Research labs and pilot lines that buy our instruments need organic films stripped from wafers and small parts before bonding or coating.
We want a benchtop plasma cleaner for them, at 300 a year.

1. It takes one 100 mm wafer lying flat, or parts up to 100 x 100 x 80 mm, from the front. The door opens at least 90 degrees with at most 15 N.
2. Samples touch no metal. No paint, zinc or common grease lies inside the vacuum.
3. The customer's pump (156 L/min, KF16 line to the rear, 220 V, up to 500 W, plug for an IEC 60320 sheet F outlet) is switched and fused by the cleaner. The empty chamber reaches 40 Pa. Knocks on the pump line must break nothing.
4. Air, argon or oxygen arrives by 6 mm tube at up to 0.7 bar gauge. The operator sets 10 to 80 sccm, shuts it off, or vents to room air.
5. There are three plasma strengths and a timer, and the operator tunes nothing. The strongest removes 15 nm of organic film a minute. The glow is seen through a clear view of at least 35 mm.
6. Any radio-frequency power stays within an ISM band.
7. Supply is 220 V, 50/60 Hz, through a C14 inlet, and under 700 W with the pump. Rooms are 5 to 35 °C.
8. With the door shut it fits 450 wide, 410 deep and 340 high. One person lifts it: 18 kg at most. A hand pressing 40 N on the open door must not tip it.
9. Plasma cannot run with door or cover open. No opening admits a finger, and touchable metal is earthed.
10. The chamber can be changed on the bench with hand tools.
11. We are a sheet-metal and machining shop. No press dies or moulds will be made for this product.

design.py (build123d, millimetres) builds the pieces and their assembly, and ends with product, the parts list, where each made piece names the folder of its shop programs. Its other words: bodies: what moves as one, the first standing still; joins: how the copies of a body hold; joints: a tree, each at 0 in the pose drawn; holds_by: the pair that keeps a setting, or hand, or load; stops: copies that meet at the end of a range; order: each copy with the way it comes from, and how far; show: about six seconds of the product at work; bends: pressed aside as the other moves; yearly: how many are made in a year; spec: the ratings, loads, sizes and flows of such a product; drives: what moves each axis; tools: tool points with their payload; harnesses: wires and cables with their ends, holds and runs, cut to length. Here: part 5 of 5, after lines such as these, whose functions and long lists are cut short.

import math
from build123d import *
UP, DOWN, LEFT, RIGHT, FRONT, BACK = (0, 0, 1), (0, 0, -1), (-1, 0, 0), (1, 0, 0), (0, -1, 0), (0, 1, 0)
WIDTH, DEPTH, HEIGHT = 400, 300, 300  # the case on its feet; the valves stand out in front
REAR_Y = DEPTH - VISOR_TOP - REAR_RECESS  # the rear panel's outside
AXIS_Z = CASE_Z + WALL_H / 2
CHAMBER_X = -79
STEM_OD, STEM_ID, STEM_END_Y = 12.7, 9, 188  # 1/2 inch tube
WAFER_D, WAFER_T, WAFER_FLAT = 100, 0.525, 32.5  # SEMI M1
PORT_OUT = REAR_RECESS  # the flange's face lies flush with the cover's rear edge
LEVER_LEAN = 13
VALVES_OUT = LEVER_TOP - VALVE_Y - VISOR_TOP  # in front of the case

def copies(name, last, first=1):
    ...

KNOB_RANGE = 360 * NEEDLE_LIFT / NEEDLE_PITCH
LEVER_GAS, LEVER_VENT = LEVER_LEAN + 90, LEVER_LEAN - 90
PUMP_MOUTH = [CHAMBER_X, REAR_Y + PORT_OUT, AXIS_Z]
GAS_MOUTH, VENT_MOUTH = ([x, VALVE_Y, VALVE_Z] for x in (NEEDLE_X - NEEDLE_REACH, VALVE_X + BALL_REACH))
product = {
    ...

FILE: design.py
    "spec": {
        "size": [WIDTH, DEPTH + VALVES_OUT, HEIGHT],
        "grams": 13600,
        "volts": 220, "watts": 100,  # the pump's socket adds up to 500 W
        "mates": [
            ["Pump port-1", "KF16 flange", PUMP_MOUTH, BACK],
            ["Chamber-1", "tube 12.7", [CHAMBER_X, STEM_END_Y, AXIS_Z], BACK],
            ["Needle valve body-1", "6 mm twin-ferrule port", GAS_MOUTH, LEFT],
            ["Three-way valve body-1", "6 mm twin-ferrule port", VENT_MOUTH, RIGHT],
            ["Wafer-1", "wafer 100"],
            ["Mains inlet-1", "IEC 60320 C14"],
            ["Pump socket-1", "IEC 60320 sheet F"],
        ],
        "loads": [{"in": "Chamber-1", "bar": -1}],
        "vacuum": ["Chamber-1", "Door-1", "Window-1", "Pump port-1"], "mbar": 0.27, "wafer": WAFER_D, "range_c": [5, 80],  # the temperatures are an estimate
        "wetted": ["Chamber-1", "Tray-1", "Door-1", "Door O-ring-1", "Window-1", "Window O-ring-1", "Door port-1", *copies("Plug O-ring", 2),
                   "Pump port-1", "Stem hose-1", "Vacuum gauge-1", "Three-way valve body-1", "Ball stem-1", *copies("Ball seat", 2), "Link tube-1",
                   *copies("Port insert", 2), *copies("Front ferrule", 5), "Needle valve body-1", "Needle-1", "Bonnet-1", "Bonnet O-ring-1", "Packing washer-1", "Packing-1"],
        "meets": ["air plasma", "Ar plasma", "O2 plasma"],
        "flows": [
            {"of": "argon", "bar": 0.7, "in": GAS_MOUTH, "out": [CHAMBER_X, REAR_Y + PORT_OUT - 4, AXIS_Z], "bore": 1.5,
             "open": {"three-way valve": LEVER_GAS, "needle valve": KNOB_RANGE}, "shut": {"three-way valve": LEVER_LEAN, "needle valve": 0}},
            {"of": "air", "bar": 1, "in": VENT_MOUTH, "out": [CHAMBER_X, REAR_Y + PORT_OUT - 4, AXIS_Z], "bore": 2,
             "open": {"three-way valve": LEVER_VENT}, "shut": {"three-way valve": LEVER_LEAN}},
        ],
    },
}
